Kick-off: battery vacuum lifter for flat sheet

Laser-cutting shops load their tables with two people and plate clamps that mark the sheet. They want one person to hang a lifter on the workshop crane, pick up a sheet level and lay it on the table. There is neither power nor compressed air at the hook.

**Load.** 500 kg. Steel and aluminium sheet, often oily, from 2000 x 1000 to 3000 x 1500 mm and from 2 mm thick, up to 15 mm out of flat. Resetting for another size within that range takes no tools.

**Crane.** Many of these cranes are rated 630 kg, so the lifter itself may weigh 130 kg at most. It hangs by a 1 t round sling, stands no more than 900 mm above the sheet, and hangs within 3 degrees of level, empty or full.

**Safety.** EN 13155. At the point where the warning starts, the suction still holds twice the load. The load stays up for five minutes after a power failure, the warning works without the main supply, and release takes two separate actions. Load-bearing parts survive three times the load. The operator's hands on the grips stay outside the edge of the widest sheet.

**Duty.** 60 lifts a shift on one charge, up to 90 seconds each. Ready to grip within 20 seconds of switching on. Indoors, 5 to 40 °C, metal dust, up to 1000 m above the sea.

**Parking.** It stands by itself in a bay of 2.5 x 1.6 m, with its sealing faces at least 60 mm off the floor.

**Upkeep.** The shops run the lifters themselves and pay for every repair. Whatever wears, clogs or ages is changed on the spot with ordinary hand tools, and dust is cleared without any.

**Making it.** 200 a year. We are a small fabricating shop. We have no machine that takes a welded frame, so after welding we can only drill, ream and tap. Assembly is by hand, by a few fitters.

The designer's answer:

**How much suction, and where**

The load is 4.9 kN and the suction must hold 9.8 kN when the warning starts. I set the warning at -60 kPa, which a small dry pump still reaches at 1000 m. That asks for 0.164 m² of working area.

Four larger pads would do for the area. But a 2 mm steel sheet hung from pads nearly 2 m apart sags some 200 mm between them (5wL⁴/384EI). A third row in the middle brings that to 16 mm at most. So there are six pads on three cross arms, under one beam.

Each pad needs a working diameter of 186 mm. Mine has a 170 mm backing plate inside a 225 mm lip. The soft skirt passes on only part of its load, so I count 195 mm, halfway between plate edge and the flattened lip. Six pads give 10.7 kN, 2.2 times the load.

The pad is nitrile, for the oil, moulded round an aluminium plate. Five ring ribs carry thin sheet across the face. The lip stands 6 mm proud of them, so it seals before the ribs touch.

**One beam, sliding arms**

A welded frame with pads bolted in rows would be stiff, but resetting it takes spanners. Instead, closed sleeves slide on square tube: 90 mm tube on the 80 mm beam, 60 mm tube on the 50 mm arms, 1 mm of play a side. An open bracket held by its clamp would be lighter to make, but then the load hangs on a screw. Here the knob only stops sliding: 3 N m on M10 presses with about 1.5 kN.

Each outer arm brings 1.8 kN to the beam, and its pads hang up to 982 mm from the middle. The weakest section is at the drain boss, 260 mm out: 1.8 kN x 0.72 m / 22 cm³ = 59 MPa. An arm sees 0.82 kN x 0.30 m / 9.7 cm³ = 25 MPa. With the load shared evenly, S235 with 4 mm walls carries both, and it welds airtight.

That matters because the beam is also the vacuum reservoir. Between its bulkheads it holds 9.9 litres, and a separate tank would only add mass and joints.

**Pads that find the sheet**

Landing and lifting ask for opposite springs. On a 15 mm bow only the lifter's own weight, about 0.93 kN without the pads, can push the high pads up. A spring stiff enough to lift with, 60 N/mm, would give 4 mm under four pads. A soft one of 5.4 N/mm would give 150 mm under a pad's 0.82 kN.

So each stem has both. The stiff spring is held shut above the guide, between its nut and a loose collar on the stem's shoulder. Lifting, the collar stands on the upper bush and the stem comes down 12 mm at rated load. Landing, collar and stiff spring ride up with the stem, and only the soft spring below resists. With four end pads pushed up 15 mm they take 4 x 213 N = 0.85 kN, which leaves enough to seat the middle two.

Long sleeves on the spring nuts stop the travel at 17 mm down and 20 mm up, before a coil closes. The lower stop is reached at about 1.4 times the rated load, and from there the path is solid metal.

The stem is C45, ground to 15.9 mm, in bronze bushes. Pressed in, these would need a puller; instead they slide into the guide, and a set screw holds each by a groove. A 24 mm ball under the stem lets the pad tilt 15 degrees. The air enters the hub below the ball, so the ball needs no seal. It is greased but open to dust, so it needs a rubber boot, which isn't drawn yet.

**Hanging, guiding, parking**

The head sits on top of the beam: two 9.5 mm cheeks, floor, roof and an S355 eye with a 92 x 104 mm opening, its edges rounded for the sling. Below the opening the eye bends as a bar between the cheeks, at most 3 kN x 116 mm / 7.0 cm³ = 50 MPa. The handle pulls the centre of gravity forward, so the eye stands 28 mm that way.

The handle is one bent tube, 25 x 2.5 mm, reaching 970 mm. Its grips stand at 850 mm, against 750 mm for the widest sheet's edge.

Four legs drop 270 mm through sockets beside the outer arms and are pinned up or down. A screw behind the beam stops each outer arm before its leg meets the manifold. The centre arm's front pad stops 305 mm from the middle of the beam: at 268, with the arm well to the left, its stem would nudge the filter hose on landing.

**Keeping the vacuum when something fails**

The pump is a 12 V, 90 W twin diaphragm unit of 4 m³/h and -85 kPa, on rubber buffers. A vane pump would dislike the dust more. It starts at -65 kPa and stops at -72. At 1000 m it still reaches about -75, so it does switch off.

The non-return valve is screwed straight into the beam, so a torn pump hose costs no vacuum. From the beam the air path runs through a slide valve on the handle's cross bar, a filter, a manifold and six ball valves to the pads. Releasing means pressing a lock button, then pulling the valve back.

The siren has its own 0.8 Ah battery. Its relay is held in only while the manifold's vacuum and both supplies are good, so a blown fuse or a break in the manifold's sensing line sounds it too. Two switches in parallel arm it, one at the slide valve and one that feels vacuum. Each sensing line starts at a 0.5 mm orifice. A broken line leaks about 0.03 L/s, and the pump moves 0.26 L/s at -65 kPa.

Pad hoses are 8 mm inside, wire-reinforced, with slack for sliding. The valve switch's lead lies under the main hose along the handle tube. The sensing pipe from manifold to head is steel, so that a snag doesn't pull it out.

**Making and servicing it**

At 200 a year, moulds and press tools are hard to justify, with one exception: 1200 pads need a compression mould. Nearly everything else we make is sawn tube, laser-cut plate, folded sheet, turned bar or bent tube. Bosses are tapped, and stem guides reamed and tapped, after welding; no machine has to take a frame. The beam is washed out before its bulkheads go in.

Each pad unit is built on the bench and slid onto its arm. The centre arm goes onto the beam first, then manifold, head and handle, and the outer arms last. Inside the head, hose and wires go in before the covers close.

A worn pad comes off with four M5 screws. The filter opens with three clips. A battery slides out at the front, lifted over the filter, once the cover is off and one bolt is out.

**Against the memo**

- Suction: missed. In total it holds 2.2 times the load, but not twice at every pad. At full load and full reach the beam's ends droop about 2 mm. With a stiff sheet, at 66 N per mm of stem travel, that puts some 0.1 kN more on each middle pad and leaves it just under two. A bowed sheet, or one off centre, lowers the worst pad further: 30 mm across the beam costs about a tenth. Worst is a thick plate whose middle hangs 15 mm low. It puts the middle stems on their stops while the other four are only 2 mm down, at 0.18 kN each: (4.9 - 4 x 0.18) / 2 = 2.1 kN on a middle pad that holds 1.8, so the load can fall. Every pad must grow to hold twice that, which takes about 300 mm of working diameter, and more once a sheet off centre is counted.
- Three times the load: shared evenly, beam 177 MPa and eye 150 MPa by calculation, against 235 and 355. But a thick plate whose ends hang 15 mm low puts 1.15 kN on each end pad, and so 2.46 kN x 0.72 m / 22 cm³ = 81 MPa in the beam, some 240 at three times. The beam must therefore become S355; the whole load path is to be proof tested.
- Five minutes without power: to be tested. From -65 kPa to the -27 that just carries an evenly shared load, the beam allows 0.7 L/min of leakage. The worst of the larger pads lets go at about -30, which allows nearly as much.
- Independent warning and two-action release: met, with 0.8 Ah for the alarm's 0.3 A, and a button to press before the valve moves. EN 13155 as a whole is still to be assessed.
- Sheet sizes: met without tools. All six pads fit on 1590 x 765 mm, but below about 820 mm width the leg carriers must be moved with a spanner. With the larger pads the legs must stand further in, or a 1000 mm sheet would need that too.
- 2 mm sheet: some 10 to 20 mm of droop at the ends, more at the corners; peeling at the lips is to be tested.
- Out of flat: missed at full load until the pads are larger, and otherwise to be tested. The stems have 20 mm of travel for the 15, but only 0.08 kN of the lifter's weight is left for the middle pads.
- Mass: met as drawn, about 110 kg of the 130; the parts still to come must fit in the rest. The 1 t sling then carries 630 kg at most.
- Height: met, at most 799 mm of the 900, with the stems drawn down to their stops.
- Level: I estimate 2 degrees; to be tested.
- Hands: met, on grips that stand 86 mm outside the edge. The slide valve itself lies inside it, so the operator reaches over the sheet to release. It must move forward, past the edge.
- Charge: to be tested in the cold. With the pump running through every lift, 1.5 h x 8 A, and 6.5 h x 1 A for the controls in between, come to 18.5 Ah. The batteries are rated 24 Ah together, but give less at the pump's current and at 5 °C. If they fall short, larger ones must go in.
- Ready: met by calculation, about 14 s of the 20 allowed, to reach -60 kPa at 1000 m, the slowest case (9.9 L / 1.11 L/s x ln(75/15)).
- Temperature and dust: to be tested.
- Parking: met for the bay, 2189 x 1441 mm fully extended, and for the lips, about 110 mm up with level pads once the play is taken up. A pad that its hose holds at full tilt hangs down to just over 80 mm; legs 30 mm shorter would leave just over 50. Pads 105 mm wider would reach 14 mm lower still (52 x sin 15°), which leaves just over 65. Missed for a push on the grips: the legs stand close in, so about 0.27 kN down on the grips tips it, and under 0.2 kN with the leg carriers slid in. A fold-down prop under the front of the handle must take that push, and the eye be moved for its weight; the prop's hinge and catch and the eye's new place are still to be worked out.
- Upkeep: met for pads, batteries and stem bushes with hand tools, and for the filter with none. Not shown yet for the pump, the hoses and the alarm's battery: each is to be changed on the first lifter. Missed for the strainers in the manifold's sensing union and the non-return valve, which take a spanner to clean. They need lids like the filter's, which open by hand but not against the vacuum; these are still to be worked out.

One weak spot remains. There is one vacuum circuit, so a torn pad or main hose drains it in a second or two, before anyone can shut a valve. Each manifold outlet needs a valve that shuts on a rush of air yet lets a pad grip, and the hoses from beam to filter must become steel pipe, clear of the front centre stem. The flow at which the valves shut and the run of the pipe are still to be worked out.

The model below doesn't have the larger pads with their legs further in, the prop, the strainers' lids, the outlet valves, the steel pipe, the S355 beam, the balls' boots or the slide valve's new place yet. All of them, and every test above, come before release. Next:

1. Fit the valves at the manifold's outlets, then cut a pad hose under full load: five pads must hold.
2. Find the worst pad's load and size the mould.
3. Fit the prop and level the lifter again.
4. Redraw the strainers, the balls' boots and the line from beam to filter with its slide valve, and set the legs further in to suit the larger pads.

design.py (build123d, millimetres) builds the pieces and their assembly, and ends with product, the parts list, where each made piece names the folder of its shop programs. Its other words: bodies: what moves as one, the first standing still; joins: how the copies of a body hold; joints: a tree, each at 0 in the pose drawn; stops: copies that meet at the end of a range; followers: pushed along until they touch; springs: their two ends; cables: drawn only; order: each copy with the way it comes from, and how far; show: about six seconds of the product at work; stands: false if it is held, hung or bolted down; mounted: what a wall, door or bench holds; part_of: the larger machine; carries: the load of its use; yearly: how many are made in a year; spec: the ratings, loads, sizes and flows of such a product; drives: what moves each axis; tools: tool points with their payload. Part 1 of 4:

FILE: design.py
"""Battery vacuum lifter for flat sheet: 500 kg on six pads. X along the beam, the handle toward -Y."""

import math

from build123d import *


X, Y, Z = Vector(1, 0, 0), Vector(0, 1, 0), Vector(0, 0, 1)
SIDES = (-1, 1)
BASE = (Align.CENTER, Align.CENTER, Align.MIN)

# Stock plate and sheet
PLATE, QUARTER, MEDIUM, LIGHT, GAUGE_14, GAUGE_16, GAUGE_20, LABEL_T = 9.53, 6.35, 4.76, 3.42, 1.9, 1.52, 0.91, 0.61

# Threads: major diameter, pitch, tapping drill. G is the ISO 228 pipe thread, made up with sealant.
# Every screwed joint that has no lock nut is made up with threadlocker.
M3, M4, M5, M6, M8, M10, M14, M16 = (3, 0.5, 2.5), (4, 0.7, 3.3), (5, 0.8, 4.2), (6, 1, 5), (8, 1.25, 6.8), (10, 1.5, 8.5), (14, 2, 12), (16, 2, 14)
M8_FINE, M10_FINE, M16_FINE, M22_FINE, M30_FINE = (8, 1, 7), (10, 1, 9), (16, 1.5, 14.5), (22, 1.5, 20.5), (30, 1.5, 28.5)
G1_8, G1_4, G3_8, G1_2 = (9.73, 0.907, 8.8), (13.16, 1.337, 11.8), (16.66, 1.337, 15), (20.96, 1.814, 19)

# Square tubes: side, wall, outer corner radius
BEAM_TUBE, BEAM_SLEEVE_TUBE, ARM_TUBE, SLEEVE_TUBE, LEG_TUBE, MANIFOLD_TUBE = (80, 4, 9), (90, 4, 9), (50, 4, 7), (60, 4, 7), (50, 2, 4), (30, 5, 6)
PLAY = 1  # a side, between a tube and its sleeve or U-bolt

# Beam, which is also the vacuum reservoir
BEAM_L, BEAM_Z = 2000, 260
BEAM_HALF = BEAM_TUBE[0] / 2
BEAM_TOP, BEAM_BOTTOM = BEAM_Z + BEAM_HALF, BEAM_Z - BEAM_HALF
BULKHEAD_X, BULKHEAD_SIDE, BULKHEAD_R = 955, 70.8, 5  # it enters the raw bore of EN 10219 tube
BULKHEAD_Z = BEAM_BOTTOM + BEAM_TUBE[1] + BULKHEAD_SIDE / 2  # tacked as it stands on the tube's floor; the weld closes the gap all round
END_STOP_X, PLUG_T = 982, 4
VALVE_PORT_X, PUMP_PORT_X, SENSE_PORT_X = 260, 360, 410
BOSS_D, BOSS_H, BOSS_SPIGOT, BOSS_HOLE = 28, 12, 21.8, 22
INNER_STOP_X, STOP_BOSS_L = 593, 23  # a screw behind the beam stops each outer arm before its leg reaches the manifold

# Cross arms, pad holders and legs
ARM_L, ARM_X, BEAM_SLEEVE_L = 780, 935, 75
ARMS = (-ARM_X, 0, ARM_X)
BEAM_SLEEVE_Z = BEAM_Z - PLAY
ARM_Z = BEAM_SLEEVE_Z - BEAM_SLEEVE_TUBE[0] / 2 - ARM_TUBE[0] / 2
SLEEVE_HALF, SLEEVE_Z = SLEEVE_TUBE[0] / 2, ARM_Z - PLAY
CAP_SIDE, CAP_L, CAP_END, CAP_STRETCH = 55, 22, 3, 0.6
HOLDER_L, HOLDER_Y = 50, 315
CAP_SCREW_IN = 9
ARM_STOP = (30, 12)
HOLDER_LEAST, FILTER_HOLDER_LEAST = 235, 305  # from the beam; the front centre stem must pass under the filter's hose even when landing has pushed it up
STATIONS = [(0, -1, -1), (0, 1, -1), (1, -1, 1), (1, 1, -1), (2, -1, 1), (2, 1, 1)]  # arm, front or rear, side of the stem
CARRIER_L, SOCKET_L, LEG_Y = 70, 60, 175
LEG_TO_HOLDER, SPACER_W = 115, 30  # a spacer on each carrier keeps the holder this far off, and so the leg 8 clear of the pad's lip
SPACER_L, CARRIER_LEAST = LEG_TO_HOLDER - (CARRIER_L + HOLDER_L) / 2, HOLDER_LEAST - LEG_TO_HOLDER
LEG_L, LEG_HOLE_IN, PIN_HOLE = 330, 30, 10.5  # long enough to keep even a fully tilted pad 60 off the floor
LEGS = [(0, -1), (0, 1), (2, -1), (2, 1)]  # arm, front or rear
WELD_NUT_H, WELD_NUT_HOLE, KNOB_STUD, SET_BOLT_L = 8, 12.6, 20, 16

# Pad, hub and ball
SHEET = (2440, 1220, 2)
PAD_D, PAD_BACK_D, PAD_SEATED_H, PAD_BACK_STEP = 225, 145, 18, 7
LIP_STROKE, LIP_W, LIP_T = 6, 2, 1.5  # the dished lip stands this far proud of the rings: it seals on a crown down to R 1 m, and some 30 N press it flat
PAD_H = PAD_SEATED_H + LIP_STROKE  # drawn as moulded, before the vacuum has drawn it down on its rings
# The rubber is vulcanised round its plate. Halfway between plate and lip a pad works on 195 mm: at -60 kPa six hold 10.7 kN, 2.2 times the rated load.
PAD_PLATE_D, PAD_PLATE_T, PAD_PLATE_TOP, PAD_SCREW_R, PAD_SQUEEZE, PAD_BORE = 170, MEDIUM, LIP_STROKE + 8, 16, 1.5, 46
RIB_H, RIB_W, RIB_PITCH, RIB_COUNT, GROOVE_W, GROOVE_COUNT = 2, 5, 14, 5, 4, 8
PAD_FACE = LIP_STROKE + RIB_H
PAD_WEB = PAD_H - PAD_PLATE_TOP
HUB_D, HUB_H, SPIGOT_H, PORT_Z = 60, 22, 8, 10.5
HUB_FOOT_D, HUB_FOOT = 44, PAD_WEB - PAD_SQUEEZE  # the plate is screwed hard against this foot, which sets the rubber's squeeze
BALL_R, BALL_FLAT, SEAT_R, BALL_UP, BALL_TILT = 12, 9.5, 12.05, HUB_H + 9, 15
BALL_CAP_AF, BALL_CAP_H, BALL_CAP_BORE, BALL_CAP_MOUTH = 36, 18, 11.5, 18.5
CAP_RELIEF_D, CAP_RELIEF_W = 30.5, 3  # the thread runs out in it, so that the cap screws down to the hub's shoulder
BALL_CAP_THREAD = BALL_CAP_BORE - CAP_RELIEF_W
BALL_KEY, STEM_KEY = dict(af=10, depth=4.5, pilot=10.2, room=5), dict(af=6, depth=7, pilot=6.2, room=9)  # hexagon sockets, broached in a drilled pilot
LIP_Z = SHEET[2]
HUB_Z = LIP_Z + PAD_H - PAD_SQUEEZE
BALL_Z = HUB_Z + BALL_UP
PAD_PLATE_Z = HUB_Z - HUB_FOOT - PAD_PLATE_T

# Stem, guide and springs
STEM_D, STEM_TOP, TIP_L, NECK_D, NECK_L, LOW_THREAD, TOP_THREAD = 15.9, 313, 14, 12, 3.5, 20, 25
RELIEF_W, TIP_RELIEF_D, SPIGOT_RELIEF_D = 2.5, 7.7, 27.7
STEM_Z = BALL_Z + BALL_FLAT - TIP_L
STEM_L = STEM_TOP - STEM_Z
GUIDE_D, GUIDE_L, GUIDE_BORE = 30, 57, 20
BUSH_D, BUSH_BORE, BUSH_L, FLANGE_D, FLANGE_T = 19.96, 16, 27, 29, 1.5  # it slides in by hand
BUSH_SCREW_IN, BUSH_SCREW_L, BUSH_GROOVE_D, BUSH_GROOVE_W = 12, 5, 18.6, 5.4  # the set screw bears lightly on the groove's floor, where its mark can't jam the bush in the guide
STEM_OUT = SLEEVE_HALF + GUIDE_D / 2
STEM_DOWN, STEM_UP = 17, 20
NUT_AF, NUT_H, NUT_SLEEVE_D, NUT_PLAY = 27, 12, 19.3, 0.5
COLLAR_T, COLLAR_SPIGOT, COLLAR_BORE = 3, 4, 14.29  # a 9/16 in drill
GUIDE_TOP, GUIDE_BOTTOM = SLEEVE_Z + GUIDE_L / 2 + FLANGE_T, SLEEVE_Z - GUIDE_L / 2 - FLANGE_T
LOW_NUT_Z = STEM_Z + TIP_L + NECK_L
# The load spring is shut between its nut and a collar on the stem's shoulder, at 180 N.
# Lifting, the collar stands on the upper bush and both springs work, 66 N/mm: the rated load draws the stem 12 mm down, and 1.4 times that load reaches the stop.
# Landing, collar and load spring rise with the stem: on 5.4 N/mm the lifter's weight sets all six pads on a sheet that is 18 mm out of flat.
LOAD_SPRING = dict(wire=5, outer=31, active_coils=6, free_length=74, fitted_length=71)
LANDING_SPRING = dict(wire=3, outer=27, active_coils=11, free_length=102, fitted_length=GUIDE_BOTTOM - LOW_NUT_Z - NUT_H)
TOP_SLEEVE_L, LOW_SLEEVE_L = LOAD_SPRING["fitted_length"] - COLLAR_SPIGOT - STEM_DOWN, LANDING_SPRING["fitted_length"] - STEM_UP
COLLAR_TOP, SHANK_TOP = GUIDE_TOP + COLLAR_T, GUIDE_TOP - STEM_Z
TOP_NUT_Z = COLLAR_TOP + LOAD_SPRING["fitted_length"] + NUT_H

# Head: two cheeks, a floor and a roof, with the eye hung between the cheeks
HEAD_W, HEAD_TOP, FLOOR_Z, ROOF_FLANGE, ROOF_R = 375, 640, 329, 36, 3.5
HEAD_D = 180
INSIDE = HEAD_W / 2 - PLATE
FOOT_W, FOOT_L, FOOT_IN, CLAMP_W, CHEEK_FOOT = 56, 124, 170, 40, 104
HEAD_BOLT_X, HEAD_BOLT_Y = 207, 46
FOOT_TOP, FLOOR_TOP = BEAM_TOP + PLATE, FLOOR_Z + QUARTER
EYE_T, EYE_FOOT, EYE_H, EYE_R, EYE_ROUND = 15.88, 232, 150, 78, 3
EYE_OPENING, EYE_OPENING_UP = (92, 104), 58
EYE_BAR, EYE_BAR_HOLE_X = 42, 130
EYE_Y = -28  # toward the handle, so that it hangs within 2 degrees of level from empty to full load
COVER_W, COVER_FLANGE, COVER_R = 2 * INSIDE - 1, 27, 1.5
COVER_BOTTOM, COVER_TOP = FLOOR_TOP + 0.5, HEAD_TOP - ROOF_FLANGE - 0.5
COVER_Z, COVER_H = (COVER_BOTTOM + COVER_TOP) / 2, COVER_TOP - COVER_BOTTOM
COVER_SCREW_Y, COVER_SCREW_Z, CLINCH_HOLE = 75, (372, 593), 6.4
NAMEPLATE, NAMEPLATE_Z, NAMEPLATE_HOLES = (302, 26), 620, (292, 17)
RATING_PLATE, RATING_AT, WARNING_PLATE, WARNING_AT, RIVET_IN = (92, 70), (-127, 377), (120, 58), (113, 372), 4
LAMP_X, LAMP_Z, LAMP_HOLE, LAMP_KEY, DISPLAY_HOLE = 102, 555, 22.5, 3.2, 31
ISOLATOR_Z, ISOLATOR_SCREW_X, ISOLATOR_FLANGE = 453, 24, 2.4
SIREN_Y, SIREN_Z, SIREN_LEAN, SIREN_SCREW_Y, SIREN_SCREW_Z = -35, 510, 20, 20, 22

# Inside the head
BATTERY, BATTERY_X, BATTERY_Y, TAB_X, TAB_Y = (151, 98, 94), 76.5, 11, 58, 25
STRAP_W, STRAP_FOOT, STRAP_SCREW, FOAM_T, FOAM_GAP, FOAM_SIDE = 25, 20, 65, 6, 4, 70
STRAP_H = BATTERY[2] + FOAM_GAP + GAUGE_14
KEEPER_D, KEEPER_H, STRAP_FORK = 7, 2.5, 7.5
SHELF_TOP, SHELF_W, SHELF_D, SHELF_Y, SHELF_FOOT, SHELF_R = 462, 310.5, 122, 24, 19.5, 2
SHELF_SCREW_X, SHELF_SCREW_Y = 164.5, (-14, 74)  # bolted from under the floor, where a spanner reaches
PUMP_X, PUMP_Y, BUFFER_X, BUFFER_Y, BUFFER_H = -70, 40, 35, 36, 15
PUMP_HEAD_X, PUMP_PORT_Y, PUMP_PORT_Z, PUMP_FOOT, PUMP_AXIS = 95, 30, 92, 3, 40
EXHAUST_X, EXHAUST_HOLE = -75, 26
VENT, VENT_PITCH, VENT_COUNT, VENT_BANKS = (70, 5), (90, 14), (3, 4), 150
BLOCK_X, BLOCK_Y, PORT_BLOCK, BLOCK_SCREW = 136, 4, (30, 80, 30), (9, 20)
GALLERY_Z, DISPLAY_PORT_Y, LOAD_PORT_Y, PUMP_SWITCH_Y = 15, -29, -7, 26
CHECK_VALVE_L, ELBOW_UP, ELBOW_OUT, FITTING_L, SWITCH_L = 45, 22, 24, 15, 46
RAIL_X, RAIL_Y, RAIL_L, RAIL_H, RAIL_SCREW_Y = 67, -1, 170, 7.5, (-27, 43)
CHARGER_Y, FUSE_Y, TERMINAL_Y, CONTROL_FUSE_Y, PUMP_RELAY_Y, ALARM_BATTERY_Y, RELAY_Y, MONITOR_Y = -75, -57, (-43, -33), -24, -4.5, 25.5, 52.5, 73.5
GLAND_AT, GLAND_L, HOSE_AT, HOSE_HOLE = (42, 75), 25, (114, 73), 19
PAD_TUBE_AT, BEAM_TUBE_AT, LEAD_AT, SENSE_HOLE = (162, -56), (BLOCK_X, 76), (165, -78), 8  # the sensing lines and the valve switch's lead pass beside and behind the batteries, which slide out at the front

# Manifold
MANIFOLD_L, MANIFOLD_Y, VALVE_X = 1094, -160, (-515, -390, -265, 265, 390, 515)
MANIFOLD_HALF = MANIFOLD_TUBE[0] / 2
MANIFOLD_Z, MANIFOLD_TOP = BEAM_BOTTOM + MANIFOLD_HALF, BEAM_BOTTOM + MANIFOLD_TUBE[0]
BRACKET_X, BRACKET_W, BRACKET_OVER = 315, 30, 14
BEAM_U_BOLT = dict(rod=M8, span=BEAM_TUBE[0] + 2 * PLAY + M8[0], leg=106, bend=12, thread=24)
MANIFOLD_U_BOLT = dict(rod=M6, span=MANIFOLD_TUBE[0] + 2 * PLAY + M6[0], leg=72, bend=9, thread=42)
VALVE_H, VALVE_STEM_Z = 47, 27
FILTER_R, FILTER_LID_R, FILTER_FLOOR, FILTER_RIM, FILTER_H, FILTER_UP, FILTER_FRONT = 42, 45, 20, 88, 98, 62, 44
FILTER_CLIPS, FILTER_CLIP_W = (90, 210, 330), 16
# From the manifold to the head the sensing line is steel pipe, which nothing snags out. Should it break, the orifice at its foot lets in 0.03 L/s; the pump takes 0.26 L/s at -65 kPa.
SENSE_X, ORIFICE, PIPE_D, PIPE_WALL, PIPE_R, PIPE_Z = 105, 0.5, 6, 1, 15, 290  # it passes over the centre arm's knob
UNION_L, UNION_SEAT, UNION_TAIL = 19, 6, 20
PIPE_ACROSS = Vector(*PAD_TUBE_AT) - Vector(SENSE_X, MANIFOLD_Y)
PIPE_DOWN, PIPE_UP = PIPE_Z - MANIFOLD_TOP - UNION_SEAT, FLOOR_Z - UNION_SEAT - PIPE_Z
VALVE_BALL_R, VALVE_BORE = 7, 8

# Handle
HANDLE_D, HANDLE_WALL, HANDLE_R, HANDLE_Z, HANDLE_REACH, HANDLE_TAIL, HANDLE_BOLT_Y = 25, 2.5, 110, 345, 970, 70, 45
HANDLE_SOCKET_D, HANDLE_SOCKET_WALL, HANDLE_SOCKET_L = 32, 3, 130  # weld nuts give the set bolts their thread
HANDLE_X = HEAD_W / 2 + HANDLE_SOCKET_D / 2
HANDLE_SOCKET_Z = HANDLE_Z + (HANDLE_SOCKET_D - HANDLE_D) / 2 - HANDLE_SOCKET_WALL  # the set bolts, at 4 N m, press the loop onto the sockets' floors
GRIP_Y, GRIP_D, GRIP_L, POST_D, POST_WALL, POST_TOP, POST_FOOT = -850, 28, 105, 22, 2, 116, 6
BAR_Y, BAR_H, BAR_HOSE_X, SLIDE_VALVE_X = -630, 40, 172, 90
TRAY, TRAY_R, TRAY_RIM = (97, 230, 50), 2, 15
TRAY_X, TRAY_Y, TRAY_Z = (HANDLE_D + TRAY[0]) / 2 - HANDLE_X, BAR_Y - TRAY[1] / 2, HANDLE_Z + TRAY_RIM - TRAY[2]
GAUGE_BLOCK, GAUGE_BACK, GAUGE_UP = (30, 50, 40), 27, 54
SLIDE_VALVE_L, SLIDE_STROKE, LOCK_AT, VALVE_SLEEVE_AT, VALVE_SLEEVE_R = 86, 12, 59.5, 12, 22
VALVE_SWITCH_OUT, VALVE_SWITCH_L, VALVE_SWITCH_NOSE, VALVE_SWITCH_PRESS = 20.5, 30, 11, 3  # behind the cross bar; the valve's sleeve presses it while it stands at grip

# Hoses
PAD_HOSE, PAD_BARB, MAIN_HOSE, MAIN_BARB = 13, 8, 14, 10
TAIL_HEX, TAIL_STAND, BARB_L = 5, 1, 18
BARB_ROOT = TAIL_STAND + TAIL_HEX
TAIL_L = BARB_ROOT + BARB_L
TIES, TIE_SPAN = ((-480, 20), (-180, 60)), 20  # y, and the angle at which the hose lies on the handle's tube
HOOK_Z, HOOK_R, HOOK_H, HOIST = 1330, 36, 125, 250


# ---------------------------------------------------------------- shared features

def facing(origin, way, across=None):
    """A place whose z points along way."""
    return Plane(Vector(origin), x_dir=across or (Y if abs(way.X) > 0.99 else X), z_dir=way).location


def square_tube(tube, plane):
    side, wall, radius = tube
    with BuildSketch(plane) as section:
        RectangleRounded(side, side, radius)
        RectangleRounded(side - 2 * wall, side - 2 * wall, radius - wall, mode=Mode.SUBTRACT)
    return section.sketch


def hexagon(across_flats, z=0, plane=Plane.XY):
    with BuildSketch(plane.offset(z)) as section:
        RegularPolygon(across_flats / 2, 6, major_radius=False)
    return section.sketch


def outline(points, plane=Plane.XZ):
    """A closed outline; a third number is the radius of the arc that leads to its point, positive if it turns clockwise."""
    with BuildSketch(plane) as section:
        with BuildLine():
            for start, end in zip(points, [*points[1:], points[0]]):
                if len(end) == 3:
                    RadiusArc(start[:2], end[:2], end[2])
                else:
                    Line(start[:2], end)
        make_face()
    return section.sketch


def folded(line, thickness, radius, plane=Plane.XZ):
    """The section of a sheet with square bends, from the corners of its middle line."""
    line = [Vector(p) for p in line]
    lefts = [Z.cross(b - a).normalized() * thickness / 2 for a, b in zip(line, line[1:])]
    shifts = [lefts[0], *(a + b for a, b in zip(lefts, lefts[1:])), lefts[-1]]
    with BuildSketch(plane) as section:
        Polygon(*[p - s for p, s in zip(line, shifts)], *[p + s for p, s in zip(line, shifts)][::-1], align=None)
        for k in range(1, len(line) - 1):
            inward = shifts[k] * math.copysign(1, lefts[k - 1].cross(lefts[k]).Z)
            fillet(section.vertices().sort_by_distance(line[k] + inward)[0], radius)
            fillet(section.vertices().sort_by_distance(line[k] - inward)[0], radius + thickness)
    return section.sketch


def channel(width, flange, thickness):
    """Middle line of a channel whose back lies under z = 0; a negative flange stands up from a back that lies on z = 0."""
    half, back = (width - thickness) / 2, -math.copysign(thickness / 2, flange)
    return [(-half, -flange), (-half, back), (half, back), (half, -flange)]


def hat(width, height, foot, thickness):
    """Middle line of a top-hat section whose crown lies under z = 0."""
    half, low = (width - thickness) / 2, thickness / 2 - height
    return [(-width / 2 - foot, low), (-half, low), (-half, -thickness / 2), (half, -thickness / 2), (half, low), (width / 2 + foot, low)]


def hole(at, way, size, depth, tapped=None, blind=False):
    """A drilled hole. size is a diameter or a thread; a thread runs through unless tapped gives its depth."""
    thread = size if isinstance(size, tuple) else None
    return dict(at=Vector(at), way=way, d=thread[2] if thread else size, depth=depth, thread=thread, tapped=thread and (tapped or depth), blind=blind or bool(tapped))


def drill(holes):
    """Cuts holes into the part that is being built."""
    for h in holes:
        with Locations(facing(h["at"], h["way"])):
            Cylinder(h["d"] / 2, h["depth"], align=BASE, mode=Mode.SUBTRACT)
            if h["thread"]:
                Cylinder(h["thread"][0] / 2, h["tapped"], align=BASE, mode=Mode.SUBTRACT)
        if h["blind"]:
            with Locations(facing(h["at"] + h["way"] * h["depth"], h["way"])):
                Cone(h["d"] / 2, 0, 0.3 * h["d"], align=BASE, mode=Mode.SUBTRACT)


def rod(start, way, diameter, length, mode=Mode.ADD):
    """Adds a round feature to the part that is being built."""
    with Locations(facing(start, way)):
        Cylinder(diameter / 2, length, align=BASE, mode=mode)


def key_pilot(at, way, key):
    return hole(at, way, key["pilot"], key["room"], blind=True)


def key_socket(at, way, key):
    """Cuts a hexagon socket into the part that is being built."""
    drill([key_pilot(at, way, key)])
    extrude(hexagon(key["af"], 0, Plane(Vector(at), x_dir=X, z_dir=way)), key["depth"], mode=Mode.SUBTRACT)


def slab(x, y, z, mode=Mode.ADD):
    """Adds a block between the given limits to the part that is being built."""
    with Locations((sum(x) / 2, sum(y) / 2, sum(z) / 2)):
        Box(abs(x[1] - x[0]), abs(y[1] - y[0]), abs(z[1] - z[0]), mode=mode)


def corners(width, height, middle=(0, 0)):
    return [(middle[0] + a * width / 2, middle[1] + b * height / 2) for a in SIDES for b in SIDES]


def rivet_spots(plate, middle=(0, 0)):
    return corners(plate[0] - 2 * RIVET_IN, plate[1] - 2 * RIVET_IN, middle)


# ---------------------------------------------------------------- beam

BEAM_PORTS = [(Vector(VALVE_PORT_X, BEAM_HALF, 0), Y), (Vector(PUMP_PORT_X, BEAM_HALF, 0), Y), (Vector(VALVE_PORT_X, 0, -BEAM_HALF), -Z), (Vector(SENSE_PORT_X, BEAM_HALF, 0), Y)]  # valve, pump, drain, pump's switch
BEAM_STOPS = [(Vector(s * INNER_STOP_X, BEAM_HALF, 0), Y) for s in SIDES]
BEAM_HOLES = [*(hole(at, -out, BOSS_HOLE, BEAM_TUBE[1]) for at, out in BEAM_PORTS + BEAM_STOPS), *(hole((s * END_STOP_X, 0, BEAM_HALF), -Z, 8.5, BEAM_TUBE[1]) for s in SIDES)]
BOSS_OUTLINE = [(0, -BEAM_TUBE[1]), (BOSS_SPIGOT / 2 - 0.5, -BEAM_TUBE[1]), (BOSS_SPIGOT / 2, 0.5 - BEAM_TUBE[1]), (BOSS_SPIGOT / 2, 0), (BOSS_D / 2, 0), (BOSS_D / 2, BOSS_H - 1), (BOSS_D / 2 - 1, BOSS_H), (0, BOSS_H)]
BOSS_HOLES = [hole((0, 0, BOSS_H), -Z, G3_8, BOSS_H + BEAM_TUBE[1])]
STOP_BOSS_OUTLINE = [(0, 0), (BOSS_SPIGOT / 2 - 1.5, 0), (BOSS_SPIGOT / 2, -1.5), (BOSS_SPIGOT / 2, -STOP_BOSS_L), (0, -STOP_BOSS_L)]
STOP_BOSS_HOLES = [hole((0, 0, 0), -Z, M8, 17.5, tapped=14.5)]


def make_beam():
    with BuildPart() as beam:
        extrude(square_tube(BEAM_TUBE, Plane.YZ), BEAM_L / 2, both=True)
        drill(BEAM_HOLES)
    return beam.part


def make_bulkhead():  # seals the reservoir inboard of the stop screws
    with BuildPart() as bulkhead:
        with BuildSketch():
            RectangleRounded(BULKHEAD_SIDE, BULKHEAD_SIDE, BULKHEAD_R)
        extrude(amount=MEDIUM)
    return bulkhead.part


def make_port_boss():
    with BuildPart() as boss:
        revolve(outline(BOSS_OUTLINE), Axis.Z)
        drill(BOSS_HOLES)
    return boss.part


def make_stop_boss():  # blind, and welded flush in the groove of its chamfer, so that the centre arm slides on over it
    with BuildPart() as boss:
        revolve(outline(STOP_BOSS_OUTLINE), Axis.Z)
        drill(STOP_BOSS_HOLES)
    return boss.part


# ---------------------------------------------------------------- arms, holders, legs

ARM_HOLES = [hole((0, s * (ARM_L / 2 - CAP_SCREW_IN), ARM_TUBE[0] / 2), -Z, 6.6, ARM_TUBE[1]) for s in SIDES]  # for the screws that keep caps and holders on
BEAM_SLEEVE_HOLES = [hole((0, -BEAM_SLEEVE_TUBE[0] / 2, 0), Y, WELD_NUT_HOLE, BEAM_SLEEVE_TUBE[1])]
SLEEVE_HOLES = [hole((-SLEEVE_HALF, 0, 0), X, WELD_NUT_HOLE, SLEEVE_TUBE[1])]
SOCKET_HOLES = [hole((0, -SLEEVE_HALF, 0), Y, PIN_HOLE, SLEEVE_TUBE[0])]
LEG_HOLES = [hole((0, -LEG_TUBE[0] / 2, z), Y, PIN_HOLE, LEG_TUBE[0]) for z in (LEG_HOLE_IN, LEG_L - LEG_HOLE_IN)]


def make_cross_arm():
    with BuildPart() as arm:
        extrude(square_tube(ARM_TUBE, Plane.XZ), ARM_L / 2, both=True)
        drill(ARM_HOLES)
    return arm.part


def make_arm_stop():  # under each half of an arm, it stops the holder or the leg carrier inward
    with BuildPart() as stop:
        with BuildSketch():
            RectangleRounded(*ARM_STOP, 2)
        extrude(amount=MEDIUM)
    return stop.part


def make_beam_sleeve():
    with BuildPart() as sleeve:
        extrude(square_tube(BEAM_SLEEVE_TUBE, Plane.YZ), BEAM_SLEEVE_L / 2, both=True)
        drill(BEAM_SLEEVE_HOLES)
    return sleeve.part


def make_holder_sleeve(length=HOLDER_L):
    with BuildPart() as sleeve:
        extrude(square_tube(SLEEVE_TUBE, Plane.XZ), length / 2, both=True)
        drill(SLEEVE_HOLES)
    return sleeve.part


def make_carrier_sleeve():
    return make_holder_sleeve(CARRIER_L)


def make_carrier_spacer():  # carries the sleeve's floor on, under the arm, to meet the holder
    with BuildPart() as spacer:
        with BuildSketch():
            Rectangle(SPACER_W, SPACER_L)
        extrude(amount=LIGHT)
    return spacer.part


def make_leg_socket():
    with BuildPart() as socket:
        extrude(square_tube(SLEEVE_TUBE, Plane.XY), SOCKET_L / 2, both=True)
        drill(SOCKET_HOLES)
    return socket.part


def make_leg():
    with BuildPart() as leg:
        extrude(square_tube(LEG_TUBE, Plane.XY), LEG_L)
        drill(LEG_HOLES)
    return leg.part


# ---------------------------------------------------------------- stem and pad

def sphere_r(radius, height):
    """Radius of a sphere's circle at that height from its centre."""
    return math.sqrt(radius**2 - height**2)


GUIDE_OUTLINE = [(GUIDE_BORE / 2 + 0.5, -GUIDE_L / 2), (GUIDE_D / 2 - 0.5, -GUIDE_L / 2), (GUIDE_D / 2, 0.5 - GUIDE_L / 2), (GUIDE_D / 2, GUIDE_L / 2 - 0.5), (GUIDE_D / 2 - 0.5, GUIDE_L / 2),
                 (GUIDE_BORE / 2 + 0.5, GUIDE_L / 2), (GUIDE_BORE / 2, GUIDE_L / 2 - 0.5), (GUIDE_BORE / 2, 0.5 - GUIDE_L / 2)]
GUIDE_HOLES = [hole((GUIDE_D / 2, 0, s * (GUIDE_L / 2 - BUSH_SCREW_IN)), -X, M5, (GUIDE_D - GUIDE_BORE) / 2 + 0.5) for s in SIDES]
GROOVE_LOW, GROOVE_HIGH = (s * BUSH_GROOVE_W / 2 - BUSH_SCREW_IN for s in SIDES)
BUSH_OUTLINE = [(BUSH_BORE / 2 + 0.3, -BUSH_L), (BUSH_D / 2 - 0.4, -BUSH_L), (BUSH_D / 2, 1 - BUSH_L), (BUSH_D / 2, GROOVE_LOW), (BUSH_GROOVE_D / 2, GROOVE_LOW),
                (BUSH_GROOVE_D / 2, GROOVE_HIGH), (BUSH_D / 2, GROOVE_HIGH), (BUSH_D / 2, 0), (FLANGE_D / 2, 0), (FLANGE_D / 2, FLANGE_T),
                (BUSH_BORE / 2 + 0.3, FLANGE_T), (BUSH_BORE / 2, FLANGE_T - 0.3), (BUSH_BORE / 2, 0.3 - BUSH_L)]
NECK_TOP = TIP_L + NECK_L
STEM_OUTLINE = [(0, 0), (M10[0] / 2 - 1, 0), (M10[0] / 2, 1), (M10[0] / 2, TIP_L - RELIEF_W), (TIP_RELIEF_D / 2, TIP_L - RELIEF_W), (TIP_RELIEF_D / 2, TIP_L), (NECK_D / 2, TIP_L), (NECK_D / 2, NECK_TOP),
                (M16[0] / 2 - 1.3, NECK_TOP), (M16[0] / 2, NECK_TOP + 1.3), (M16[0] / 2, NECK_TOP + LOW_THREAD), (STEM_D / 2, NECK_TOP + LOW_THREAD), (STEM_D / 2, SHANK_TOP - 1),
                (STEM_D / 2 - 0.2, SHANK_TOP), (M14[0] / 2, SHANK_TOP), (M14[0] / 2, STEM_L - 1.5), (M14[0] / 2 - 1.5, STEM_L), (0, STEM_L)]  # the M14 end passes freely through the bushes
COLLAR_OUTLINE = [(COLLAR_BORE / 2, COLLAR_T + COLLAR_SPIGOT), (NUT_SLEEVE_D / 2 - 0.3, COLLAR_T + COLLAR_SPIGOT), (NUT_SLEEVE_D / 2, COLLAR_T + COLLAR_SPIGOT - 0.3), (NUT_SLEEVE_D / 2, COLLAR_T),
                  (LOAD_SPRING["outer"] / 2, COLLAR_T), (LOAD_SPRING["outer"] / 2, 0), (COLLAR_BORE / 2, 0)]
HUB_TOP = HUB_H + SPIGOT_H
HUB_FOOT_OUTLINE = [(0, -HUB_FOOT), (HUB_FOOT_D / 2 - 0.5, -HUB_FOOT), (HUB_FOOT_D / 2, 0.5 - HUB_FOOT)]
HUB_OUTLINE = [(HUB_FOOT_D / 2, 0), (HUB_D / 2 - 0.5, 0), (HUB_D / 2, 0.5), (HUB_D / 2, HUB_H - 1.5), (HUB_D / 2 - 1.5, HUB_H), (SPIGOT_RELIEF_D / 2, HUB_H), (SPIGOT_RELIEF_D / 2, HUB_H + 2.5), (M30_FINE[0] / 2, HUB_H + 2.5),
               (M30_FINE[0] / 2, HUB_TOP - 1), (M30_FINE[0] / 2 - 1, HUB_TOP), (sphere_r(SEAT_R, BALL_UP - HUB_TOP), HUB_TOP)]
SUMP_D, SUMP_Z = 16, 17.5  # grease pocket under the ball
SEAT_LOW = BALL_UP - sphere_r(SEAT_R, SUMP_D / 2)
HUB_SEAT = [(SUMP_D / 2, SEAT_LOW, SEAT_R), (SUMP_D / 2, SUMP_Z), (0, SUMP_Z)]
PAD_SCREWS = [(PAD_SCREW_R * math.cos(math.radians(a)), PAD_SCREW_R * math.sin(math.radians(a))) for a in range(45, 360, 90)]
AIR_D = 8
HUB_HOLES = [hole((0, 0, -HUB_FOOT), Z, AIR_D, HUB_FOOT + PORT_Z + 2, blind=True), hole((-HUB_D / 2, 0, PORT_Z), X, G1_4, 14, tapped=11), hole((-HUB_D / 2, 0, PORT_Z), X, 6, HUB_D / 2, blind=True),
             *(hole((x, y, -HUB_FOOT), Z, M5, 12, tapped=9.5) for x, y in PAD_SCREWS)]
CAP_CENTRE = BALL_UP - HUB_H
BALL_CAP_SEAT = [(sphere_r(SEAT_R, BALL_CAP_BORE - CAP_CENTRE), BALL_CAP_BORE), (BALL_CAP_MOUTH / 2, CAP_CENTRE + sphere_r(SEAT_R, BALL_CAP_MOUTH / 2), -SEAT_R), (BALL_CAP_MOUTH / 2, BALL_CAP_H)]
BALL_FACE = sphere_r(BALL_R, BALL_FLAT)
PAD_PLATE_LOW = PAD_PLATE_TOP - PAD_PLATE_T
PAD_UNDERSIDE = [(PAD_BORE / 2, PAD_PLATE_LOW), (PAD_BORE / 2, PAD_FACE), (PAD_PLATE_D / 2 + 3, PAD_FACE), (PAD_D / 2 - LIP_W, 0), (PAD_D / 2, 0)]
PAD_BACK = [(PAD_D / 2, LIP_T), (PAD_PLATE_D / 2 + 5, PAD_PLATE_TOP), (PAD_BACK_D / 2 + 3, PAD_H - PAD_BACK_STEP, -36), (PAD_BACK_D / 2, PAD_H - 4, 3.2), (PAD_BACK_D / 2 - 4, PAD_H, -4),
            (PAD_BORE / 2, PAD_H), (PAD_BORE / 2, PAD_PLATE_TOP)]
PAD_POCKET = [(PAD_PLATE_D / 2, PAD_PLATE_TOP), (PAD_PLATE_D / 2, PAD_PLATE_LOW)]
PAD_SCREW_HOLE, PAD_COUNTERSINK = 5.5, 11.3


def chamfered_hexagon(across_flats, height):
    """The revolved limit that breaks a hexagon's corners at 30 degrees on both faces."""
    flat, corner = across_flats / 2, across_flats / 2 + across_flats / 10
    drop = (corner - flat) * math.tan(math.radians(30))
    return [(0, 0), (flat, 0), (corner, drop), (corner, height - drop), (flat, height), (0, height)]


def make_stem_guide():
    with BuildPart() as guide:
        revolve(outline(GUIDE_OUTLINE), Axis.Z)
        drill(GUIDE_HOLES)
    return guide.part


def make_guide_bush():
    with BuildPart() as bush:
        revolve(outline(BUSH_OUTLINE), Axis.Z)
    return bush.part


def make_stem():
    with BuildPart() as stem:
        revolve(outline(STEM_OUTLINE), Axis.Z)
        key_socket((0, 0, STEM_L), -Z, STEM_KEY)  # holds it while the ball is tightened
    return stem.part


def make_spring_collar():
    with BuildPart() as collar:
        revolve(outline(COLLAR_OUTLINE), Axis.Z)
    return collar.part


def make_spring_nut(sleeve, size):  # its sleeve centres the spring and stops the stem before the spring closes
    with BuildPart() as nut:
        extrude(hexagon(NUT_AF), NUT_H)
        revolve(outline(chamfered_hexagon(NUT_AF, 2 * NUT_H)), Axis.Z, mode=Mode.INTERSECT)
        rod((0, 0, NUT_H), Z, NUT_SLEEVE_D, sleeve)
        chamfer(nut.edges().sort_by(Axis.Z)[-1], 0.3)
        rod((0, 0, NUT_H), Z, size[0] + NUT_PLAY, sleeve, Mode.SUBTRACT)
        rod((0, 0, 0), Z, size[0], NUT_H, Mode.SUBTRACT)
    return nut.part


def make_top_spring_nut():
    return make_spring_nut(TOP_SLEEVE_L, M14)


def make_low_spring_nut():
    return make_spring_nut(LOW_SLEEVE_L, M16)


def make_coil(spring):
    with BuildPart() as coil:
        with BuildSketch():
            Circle(spring["outer"] / 2)
            Circle(spring["outer"] / 2 - spring["wire"], mode=Mode.SUBTRACT)
        extrude(amount=spring["fitted_length"])
    return coil.part


def make_load_spring():
    return make_coil(LOAD_SPRING)


def make_landing_spring():
    return make_coil(LANDING_SPRING)


def make_ball():  # a key from below screws it against the stem's shoulder at 20 N m, ten times what a turning pad drags
    with BuildPart() as ball:
        revolve(outline([(M10[0] / 2, -BALL_FLAT), (BALL_FACE, -BALL_FLAT), (BALL_FACE, BALL_FLAT, -BALL_R), (M10[0] / 2, BALL_FLAT)]), Axis.Z)
        key_socket((0, 0, -BALL_FLAT), Z, BALL_KEY)
    return ball.part


def make_ball_cap():
    with BuildPart() as cap:
        extrude(hexagon(BALL_CAP_AF), BALL_CAP_H)
        revolve(outline(chamfered_hexagon(BALL_CAP_AF, BALL_CAP_H)), Axis.Z, mode=Mode.INTERSECT)
        revolve(outline([(0, BALL_CAP_BORE), *BALL_CAP_SEAT, (0, BALL_CAP_H)]), Axis.Z, mode=Mode.SUBTRACT)
        rod((0, 0, 0), Z, M30_FINE[0], BALL_CAP_THREAD, Mode.SUBTRACT)
        rod((0, 0, BALL_CAP_THREAD), Z, CAP_RELIEF_D, CAP_RELIEF_W, Mode.SUBTRACT)
    return cap.part


def make_pad_hub():
    with BuildPart() as hub:
        revolve(outline(HUB_FOOT_OUTLINE + HUB_OUTLINE + HUB_SEAT), Axis.Z)
        drill(HUB_HOLES)
    return hub.part


def make_pad():
    with BuildPart() as pad:
        revolve(outline(PAD_UNDERSIDE + PAD_BACK + PAD_POCKET), Axis.Z)
        with BuildSketch(Plane.XY.offset(PAD_FACE)):  # rings that bear the sheet over the whole face, with grooves for the air
            for k in range(RIB_COUNT):
                outside = PAD_PLATE_D / 2 - k * RIB_PITCH
                Circle(outside)
                Circle(outside - RIB_W, mode=Mode.SUBTRACT)
            with PolarLocations(PAD_PLATE_D / 4, GROOVE_COUNT):
                Rectangle(PAD_PLATE_D / 2 + 2, GROOVE_W, mode=Mode.SUBTRACT)
        extrude(amount=-RIB_H)
    return pad.part


def make_pad_plate():  # a pin of the pad's mould centres it by the air hole
    with BuildPart() as plate:
        with BuildSketch():
            Circle(PAD_PLATE_D / 2)
            Circle(AIR_D / 2, mode=Mode.SUBTRACT)
        extrude(amount=PAD_PLATE_T)
        with Locations(*[facing((x, y, 0), -Z) for x, y in PAD_SCREWS]):
            CounterSinkHole(PAD_SCREW_HOLE / 2, PAD_COUNTERSINK / 2, counter_sink_angle=90)
    return plate.part


# ---------------------------------------------------------------- head

CHEEK_HOLES = [hole((s * COVER_SCREW_Y, z - FOOT_TOP, PLATE), -Z, 6, PLATE) for s in SIDES for z in COVER_SCREW_Z]
SIREN_SCREWS = corners(2 * SIREN_SCREW_Y, 2 * SIREN_SCREW_Z, (SIREN_Y, SIREN_Z))[1:3]
SIREN_HOLES = [hole((SIREN_Y, SIREN_Z - FOOT_TOP, PLATE), -Z, SENSE_HOLE, PLATE), *(hole((y, z - FOOT_TOP, PLATE), -Z, 4.5, PLATE) for y, z in SIREN_SCREWS)]
STRAP_BOLTS, STRAP_KEEPERS = ([(s * BATTERY_X, BATTERY_Y + end * STRAP_SCREW) for s in SIDES] for end in SIDES)
SHELF_SCREWS = [(s * SHELF_SCREW_X, y) for s in SIDES for y in SHELF_SCREW_Y]
FLOOR_HOLES = [*(hole((x, y, 0), Z, M5, QUARTER) for x, y in STRAP_KEEPERS), *(hole((x, y, 0), Z, 6, QUARTER) for x, y in SHELF_SCREWS + STRAP_BOLTS), hole((*GLAND_AT, 0), Z, M16_FINE, QUARTER),
               hole((*PAD_TUBE_AT, 0), Z, M10_FINE, QUARTER)]
NAMEPLATE_SCREWS = corners(*NAMEPLATE_HOLES, (0, NAMEPLATE_Z))
ROOF_HOLES = [hole((-HEAD_D / 2, -x, z - HEAD_TOP), X, M3, LIGHT) for x, z in NAMEPLATE_SCREWS]
EYE_HOLES = [hole((s * EYE_BAR_HOLE_X, -LIGHT - EYE_BAR / 2, EYE_T), -Z, 6.6, EYE_T) for s in SIDES]  # to screw it down for milling
BUFFERS = corners(2 * BUFFER_X, 2 * BUFFER_Y, (PUMP_X, PUMP_Y))
BLOCK_SCREWS = [(BLOCK_X + s * BLOCK_SCREW[0], BLOCK_Y + s * BLOCK_SCREW[1]) for s in SIDES]
RAIL_SCREWS = [(RAIL_X, y) for y in RAIL_SCREW_Y]
ROOF_LINE = channel(HEAD_D, ROOF_FLANGE, LIGHT)
COVER_LINE = channel(COVER_W, COVER_FLANGE, GAUGE_16)
SHELF_LINE = hat(SHELF_W, SHELF_TOP - FLOOR_TOP, SHELF_FOOT, GAUGE_14)
STRAP_LINE = hat(BATTERY[1] + 2 * (FOAM_GAP + GAUGE_14), STRAP_H, STRAP_FOOT, GAUGE_14)


def make_right_cheek(holes=CHEEK_HOLES):
    top, hip = HEAD_TOP - FOOT_TOP, FLOOR_Z - FOOT_TOP - 6
    with BuildPart() as cheek:
        with BuildSketch() as blank:
            Polygon((-CHEEK_FOOT / 2, 0), (CHEEK_FOOT / 2, 0), (HEAD_D / 2, hip), (HEAD_D / 2, top), (-HEAD_D / 2, top), (-HEAD_D / 2, hip), align=None)
            fillet(blank.vertices().filter_by_position(Axis.Y, 1, top), ROOF_R + LIGHT)
        extrude(amount=PLATE)
        drill(holes)
    return cheek.part


def make_left_cheek():
    return make_right_cheek(CHEEK_HOLES + SIREN_HOLES)


def make_head_foot(width=FOOT_W, shift=FOOT_IN + FOOT_W / 2 - HEAD_BOLT_X, bore=WELD_NUT_HOLE):
    with BuildPart() as foot:
        with BuildSketch():
            with Locations((shift, 0)):
                RectangleRounded(width, FOOT_L, 5)
            with GridLocations(0, 2 * HEAD_BOLT_Y, 1, 2):
                Circle(bore / 2, mode=Mode.SUBTRACT)
        extrude(amount=PLATE)
    return foot.part


def make_clamp_plate():  # its bolts are tightened to 10 N m
    return make_head_foot(CLAMP_W, 0, 11)


def make_head_floor():
    with BuildPart() as floor:
        with BuildSketch():
            Rectangle(2 * INSIDE, HEAD_D)
            for spot, diameter in ((HOSE_AT, HOSE_HOLE), (LEAD_AT, SENSE_HOLE), (BEAM_TUBE_AT, SENSE_HOLE)):  # pump hose, valve switch's lead and sensing tube
                with Locations(spot):
                    Circle(diameter / 2, mode=Mode.SUBTRACT)
        extrude(amount=QUARTER)
        drill(FLOOR_HOLES)
    return floor.part


def make_head_roof():
    with BuildPart() as roof:
        extrude(folded(ROOF_LINE, LIGHT, ROOF_R), INSIDE, both=True)
        with Locations((EYE_Y, 0, 0)):
            Box(EYE_T + 1, EYE_FOOT + 1, 2 * LIGHT, mode=Mode.SUBTRACT)
        drill(ROOF_HOLES)
    return roof.part


def make_lifting_eye():
    crown = Vector(0, EYE_H - EYE_R)
    to_foot = Vector(EYE_FOOT / 2, 0) - crown
    flank_top = crown + to_foot.normalized().rotate(Axis.Z, math.degrees(math.acos(EYE_R / to_foot.length))) * EYE_R
    with BuildPart() as eye:
        with BuildSketch():
            with BuildLine():
                Polyline(flank_top, (EYE_FOOT / 2, 0), (EYE_FOOT / 2, -LIGHT), (INSIDE, -LIGHT), (INSIDE, -LIGHT - EYE_BAR), (0, -LIGHT - EYE_BAR))  # bar under the roof
                mirror(about=Plane.YZ)
                ThreePointArc(flank_top, (0, EYE_H), (-flank_top.X, flank_top.Y))
            make_face()
            with Locations((0, EYE_OPENING_UP)):
                SlotOverall(EYE_OPENING[1], EYE_OPENING[0], rotation=90, mode=Mode.SUBTRACT)
        extrude(amount=EYE_T)
        drill(EYE_HOLES)
        for face in (eye.faces().sort_by(Axis.Z)[k] for k in (0, -1)):
            fillet(face.inner_wires().sort_by(SortBy.LENGTH)[-1].edges(), EYE_ROUND)  # spares the sling
    return eye.part


CLINCH_HOLES = [hole((s * COVER_W / 2, z - COVER_Z, COVER_SCREW_Y - HEAD_D / 2), X * -s, CLINCH_HOLE, GAUGE_16) for s in SIDES for z in COVER_SCREW_Z]
RIVETS = rivet_spots(RATING_PLATE, RATING_AT) + rivet_spots(WARNING_PLATE, WARNING_AT)
RIVET_HOLES = [hole((x, z - COVER_Z, 0), -Z, 2.6, GAUGE_16) for x, z in RIVETS]


def make_front_cover():
    with BuildPart() as cover:
        extrude(folded(COVER_LINE, GAUGE_16, COVER_R), COVER_H / 2, both=True)
        drill(CLINCH_HOLES)
        with BuildSketch():
            with Locations((0, LAMP_Z - COVER_Z)):
                Rectangle(DISPLAY_HOLE, DISPLAY_HOLE)
                with GridLocations(2 * LAMP_X, 0, 2, 1):
                    Circle(LAMP_HOLE / 2)
                    with Locations((0, LAMP_HOLE / 2)):
                        Rectangle(LAMP_KEY, LAMP_KEY + 0.4)  # IEC 60947-5-1 keyway
            with Locations((0, ISOLATOR_Z - COVER_Z)):
                Circle(5)
                with GridLocations(2 * ISOLATOR_SCREW_X, 0, 2, 1):
                    Circle(4.5 / 2)
        extrude(amount=-GAUGE_16, mode=Mode.SUBTRACT)
        drill(RIVET_HOLES)
    return cover.part


def make_rear_cover():  # slotted to air the pump and the batteries; the exhaust passes through it
    with BuildPart() as cover:
        extrude(folded(COVER_LINE, GAUGE_16, COVER_R), COVER_H / 2, both=True)
        drill(CLINCH_HOLES)
        with BuildSketch():
            with GridLocations(0, VENT_BANKS, 1, 2), GridLocations(*VENT_PITCH, *VENT_COUNT):
                SlotOverall(*VENT)
            with Locations((-EXHAUST_X - PUMP_X, SHELF_TOP + BUFFER_H + PUMP_PORT_Z - COVER_Z)):
                Circle(EXHAUST_HOLE / 2)
        extrude(amount=-GAUGE_16, mode=Mode.SUBTRACT)
    return cover.part


def make_shelf():
    with BuildPart() as shelf:
        extrude(folded(SHELF_LINE, GAUGE_14, SHELF_R), SHELF_D / 2, both=True)
        for spots, diameter in ((BUFFERS + BLOCK_SCREWS, 5.5), (RAIL_SCREWS + SHELF_SCREWS, CLINCH_HOLE), ([HOSE_AT], HOSE_HOLE), ([BEAM_TUBE_AT], SENSE_HOLE)):
            for x, y in spots:
                rod((x, y - SHELF_Y, 0), -Z, diameter, SHELF_TOP - FLOOR_TOP, Mode.SUBTRACT)
    return shelf.part


def make_battery_strap():  # its rear foot forks under a shoulder screw: with one bolt out, it slides out at the front with its battery
    with BuildPart() as strap:
        extrude(folded(STRAP_LINE, GAUGE_14, SHELF_R), STRAP_W / 2, both=True)
        rod((-STRAP_SCREW, 0, 0), -Z, CLINCH_HOLE, STRAP_H, Mode.SUBTRACT)
        with BuildSketch():
            with Locations((STRAP_SCREW + STRAP_FOOT / 2, 0)):
                SlotCenterToCenter(STRAP_FOOT, STRAP_FORK)
        extrude(amount=-STRAP_H, mode=Mode.SUBTRACT)
    return strap.part


def make_label(size, thickness, spots, diameter):
    with BuildPart() as label:
        with BuildSketch():
            RectangleRounded(*size, 1.5)
            with Locations(*spots):
                Circle(diameter / 2, mode=Mode.SUBTRACT)
        extrude(amount=thickness)
    return label.part


def make_nameplate():
    return make_label(NAMEPLATE, GAUGE_20, corners(*NAMEPLATE_HOLES), 3.4)


def make_rating_plate():
    return make_label(RATING_PLATE, LABEL_T, rivet_spots(RATING_PLATE), 2.6)


def make_warning_plate():
    return make_label(WARNING_PLATE, LABEL_T, rivet_spots(WARNING_PLATE), 2.6)


BLOCK_PORTS = [*((Vector(0, s * PORT_BLOCK[1] / 2, GALLERY_Z), Y * s) for s in SIDES), *((Vector(0, y, PORT_BLOCK[2]), Z) for y in (DISPLAY_PORT_Y, LOAD_PORT_Y, PUMP_SWITCH_Y))]
GALLERY_DEPTHS = [PORT_BLOCK[1] / 2 + LOAD_PORT_Y + 3, PORT_BLOCK[1] / 2 - PUMP_SWITCH_Y + 3, *[PORT_BLOCK[2] - GALLERY_Z] * 3]
PORT_BLOCK_HOLES = [*(hole(at, -out, G1_8, 8.6, tapped=7.2) for at, out in BLOCK_PORTS), *(hole(at, -out, 3 if out.Z else 4, depth, blind=True) for (at, out), depth in zip(BLOCK_PORTS, GALLERY_DEPTHS)),
                    *(hole((x - BLOCK_X, y - BLOCK_Y, 0), Z, M5, 13, tapped=10) for x, y in BLOCK_SCREWS)]

def make_port_block():  # two galleries: the manifold's, for display and load switch, and the beam's, for the pump's switch
    with BuildPart() as block:
        Box(*PORT_BLOCK, align=BASE)
        drill(PORT_BLOCK_HOLES)
    return block.part


# ---------------------------------------------------------------- manifold

MANIFOLD_HOLES = [hole((x, 0, MANIFOLD_HALF), -Z, thread, MANIFOLD_TUBE[1]) for x, thread in (*((x, G1_4) for x in VALVE_X), (0, G3_8), (SENSE_X, G1_8))]
U_BOLT_Y = [(s * BEAM_U_BOLT["span"] / 2, 9) for s in SIDES] + [(MANIFOLD_Y + s * MANIFOLD_U_BOLT["span"] / 2, 6.6) for s in SIDES]

BRACKET_HOLES = [hole((0, y, PLATE), -Z, diameter, PLATE) for y, diameter in U_BOLT_Y]


def make_manifold():
    with BuildPart() as manifold:
        extrude(square_tube(MANIFOLD_TUBE, Plane.YZ), MANIFOLD_L / 2, both=True)
        drill(MANIFOLD_HOLES)
    return manifold.part


def make_manifold_cap():
    with BuildPart() as cap:
        with BuildSketch():
            RectangleRounded(MANIFOLD_TUBE[0], MANIFOLD_TUBE[0], MANIFOLD_TUBE[2])
        extrude(amount=LIGHT)
    return cap.part


def make_manifold_bracket():
    front, rear = min(U_BOLT_Y)[0] - BRACKET_OVER, max(U_BOLT_Y)[0] + BRACKET_OVER
    with BuildPart() as bracket:
        with BuildSketch():
            with Locations((0, (front + rear) / 2)):
                RectangleRounded(BRACKET_W, rear - front, 4)
        extrude(amount=PLATE)
        drill(BRACKET_HOLES)
    return bracket.part


def make_sensing_pipe():
    with BuildPart() as pipe:
        with BuildLine(Plane.XZ):
            FilletPolyline((0, -PIPE_DOWN), (0, 0), (PIPE_ACROSS.length, 0), (PIPE_ACROSS.length, PIPE_UP), radius=PIPE_R)
        with BuildSketch(Plane.XY.offset(-PIPE_DOWN)):
            Circle(PIPE_D / 2)
            Circle(PIPE_D / 2 - PIPE_WALL, mode=Mode.SUBTRACT)
        sweep()
    return pipe.part


def make_u_bolt(size):
    half, leg = size["span"] / 2, size["leg"]
    with BuildPart() as bolt:
        with BuildLine(Plane.YZ):
            FilletPolyline((-half, -leg), (-half, 0), (half, 0), (half, -leg), radius=size["bend"])
        with BuildSketch(Plane((0, -half, -leg))):
            Circle(size["rod"][0] / 2)
        sweep()
    return bolt.part


def make_beam_u_bolt():
    return make_u_bolt(BEAM_U_BOLT)


def make_manifold_u_bolt():
    return make_u_bolt(MANIFOLD_U_BOLT)


# ---------------------------------------------------------------- handle

HANDLE_SOCKET_HOLES = [hole((0, s * HANDLE_BOLT_Y, HANDLE_SOCKET_D / 2), -Z, WELD_NUT_HOLE, 2 * HANDLE_SOCKET_WALL) for s in SIDES]
CROSS_BAR_HOLES = [hole((SLIDE_VALVE_X + VALVE_SWITCH_OUT, 0, 0), Z, M8_FINE, MEDIUM)]  # for the valve switch
GAUGE_BLOCK_HOLES = [hole((0, 0, 0), Y, G1_2, 17, tapped=14), hole((0, GAUGE_BLOCK[1], 0), -Y, G3_8, 12, tapped=9.5), hole((0, 0, 0), Y, 10, GAUGE_BLOCK[1]),
                     hole((0, GAUGE_BACK, GAUGE_BLOCK[2] / 2), -Z, G1_4, 11.5, tapped=9), hole((0, GAUGE_BACK, GAUGE_BLOCK[2] / 2), -Z, 5, GAUGE_BLOCK[2] / 2, blind=True)]


def make_handle_loop():
    with BuildPart() as loop:
        with BuildLine():
            FilletPolyline((-HANDLE_X, HANDLE_TAIL), (-HANDLE_X, -HANDLE_REACH), (HANDLE_X, -HANDLE_REACH), (HANDLE_X, HANDLE_TAIL), radius=HANDLE_R)
        with BuildSketch(Plane((-HANDLE_X, HANDLE_TAIL, 0), z_dir=-Y)):
            Circle(HANDLE_D / 2)
            Circle(HANDLE_D / 2 - HANDLE_WALL, mode=Mode.SUBTRACT)
        sweep()
    return loop.part


def make_handle_socket():
    with BuildPart() as socket:
        with BuildSketch(Plane.XZ):
            Circle(HANDLE_SOCKET_D / 2)
            Circle(HANDLE_SOCKET_D / 2 - HANDLE_SOCKET_WALL, mode=Mode.SUBTRACT)
        extrude(amount=HANDLE_SOCKET_L / 2, both=True)
        drill(HANDLE_SOCKET_HOLES)
    return socket.part


def make_cross_bar():
    with BuildPart() as bar:
        with BuildSketch():
            SlotCenterToCenter(2 * HANDLE_X, BAR_H)
            for x, diameter in ((-HANDLE_X, HANDLE_D + 0.4), (HANDLE_X, HANDLE_D + 0.4), (SLIDE_VALVE_X, 21.5), (BAR_HOSE_X, HOSE_HOLE)):
                with Locations((x, 0)):
                    Circle(diameter / 2, mode=Mode.SUBTRACT)
        extrude(amount=MEDIUM)
        drill(CROSS_BAR_HOLES)
    return bar.part


def make_grip_post():
    with BuildPart() as post:
        with BuildSketch(Plane.XY.offset(POST_FOOT)):
            Circle(POST_D / 2)
            Circle(POST_D / 2 - POST_WALL, mode=Mode.SUBTRACT)
        extrude(amount=POST_TOP - POST_FOOT)
        rod((0, -POST_D, 0), Y, HANDLE_D, 2 * POST_D, Mode.SUBTRACT)  # coped to the loop
    return post.part


def make_tray():
    width, length, height = TRAY
    corner = TRAY_R + GAUGE_14
    with BuildPart() as tray:
        extrude(folded(channel(width, -height, GAUGE_14), GAUGE_14, TRAY_R), length / 2 - corner, both=True)
        extrude(folded(channel(length, -height, GAUGE_14), GAUGE_14, TRAY_R, Plane.YZ), width / 2 - corner, both=True)
    return tray.part


def make_gauge_block():
    with BuildPart() as block:
        Box(*GAUGE_BLOCK, align=(Align.CENTER, Align.MIN, Align.CENTER))
        drill(GAUGE_BLOCK_HOLES)
    return block.part


# ---------------------------------------------------------------- bought: fasteners and hardware

def make_hex_bolt(d, length):  # ISO 4017
    across_flats, head = {5: (8, 3.5), 10: (16, 6.4)}[d]
    with BuildPart() as bolt:
        extrude(hexagon(across_flats), head)
        revolve(outline(chamfered_hexagon(across_flats, head)), Axis.Z, mode=Mode.INTERSECT)
        rod((0, 0, 0), -Z, d, length)
    return bolt.part


def make_lock_nut(d):  # ISO 7040 with its nylon collar; M14 is the thin jam nut, ISO 4035
    across_flats, height, collar = {6: (10, 5.2, 1.8), 8: (13, 6.8, 2.4), 14: (21, 7, 0)}[d]
    with BuildPart() as nut:
        extrude(hexagon(across_flats), height)
        revolve(outline(chamfered_hexagon(across_flats, height)), Axis.Z, mode=Mode.INTERSECT)
        if collar:
            with Locations((0, 0, height)):
                Cone(0.47 * across_flats, 0.4 * across_flats, collar, align=BASE)
        rod((0, 0, 0), Z, d, height + collar, Mode.SUBTRACT)
    return nut.part


SQUARE_NUTS = {6: (10, 5), 8: (14, 6.5)}  # side, height


def make_square_nut(d):  # DIN 928 weld nut
    side, height = SQUARE_NUTS[d]
    with BuildPart() as nut:
        Box(side, side, height, align=BASE)
        rod((0, 0, 0), Z, d, height, Mode.SUBTRACT)
    return nut.part


def make_ring(bore, outside, height):
    with BuildPart() as ring:
        Cylinder(outside / 2, height, align=BASE)
        Cylinder(bore / 2, height, align=BASE, mode=Mode.SUBTRACT)
    return ring.part


def make_cap_screw(d, length):  # ISO 4762
    head, key = {4: (7, 3), 5: (8.5, 4), 6: (10, 5), 8: (13, 6)}[d]
    with BuildPart() as screw:
        Cylinder(head / 2, d, align=BASE)
        rod((0, 0, 0), -Z, d, length)
        extrude(hexagon(key, d), -0.55 * d, mode=Mode.SUBTRACT)
    return screw.part
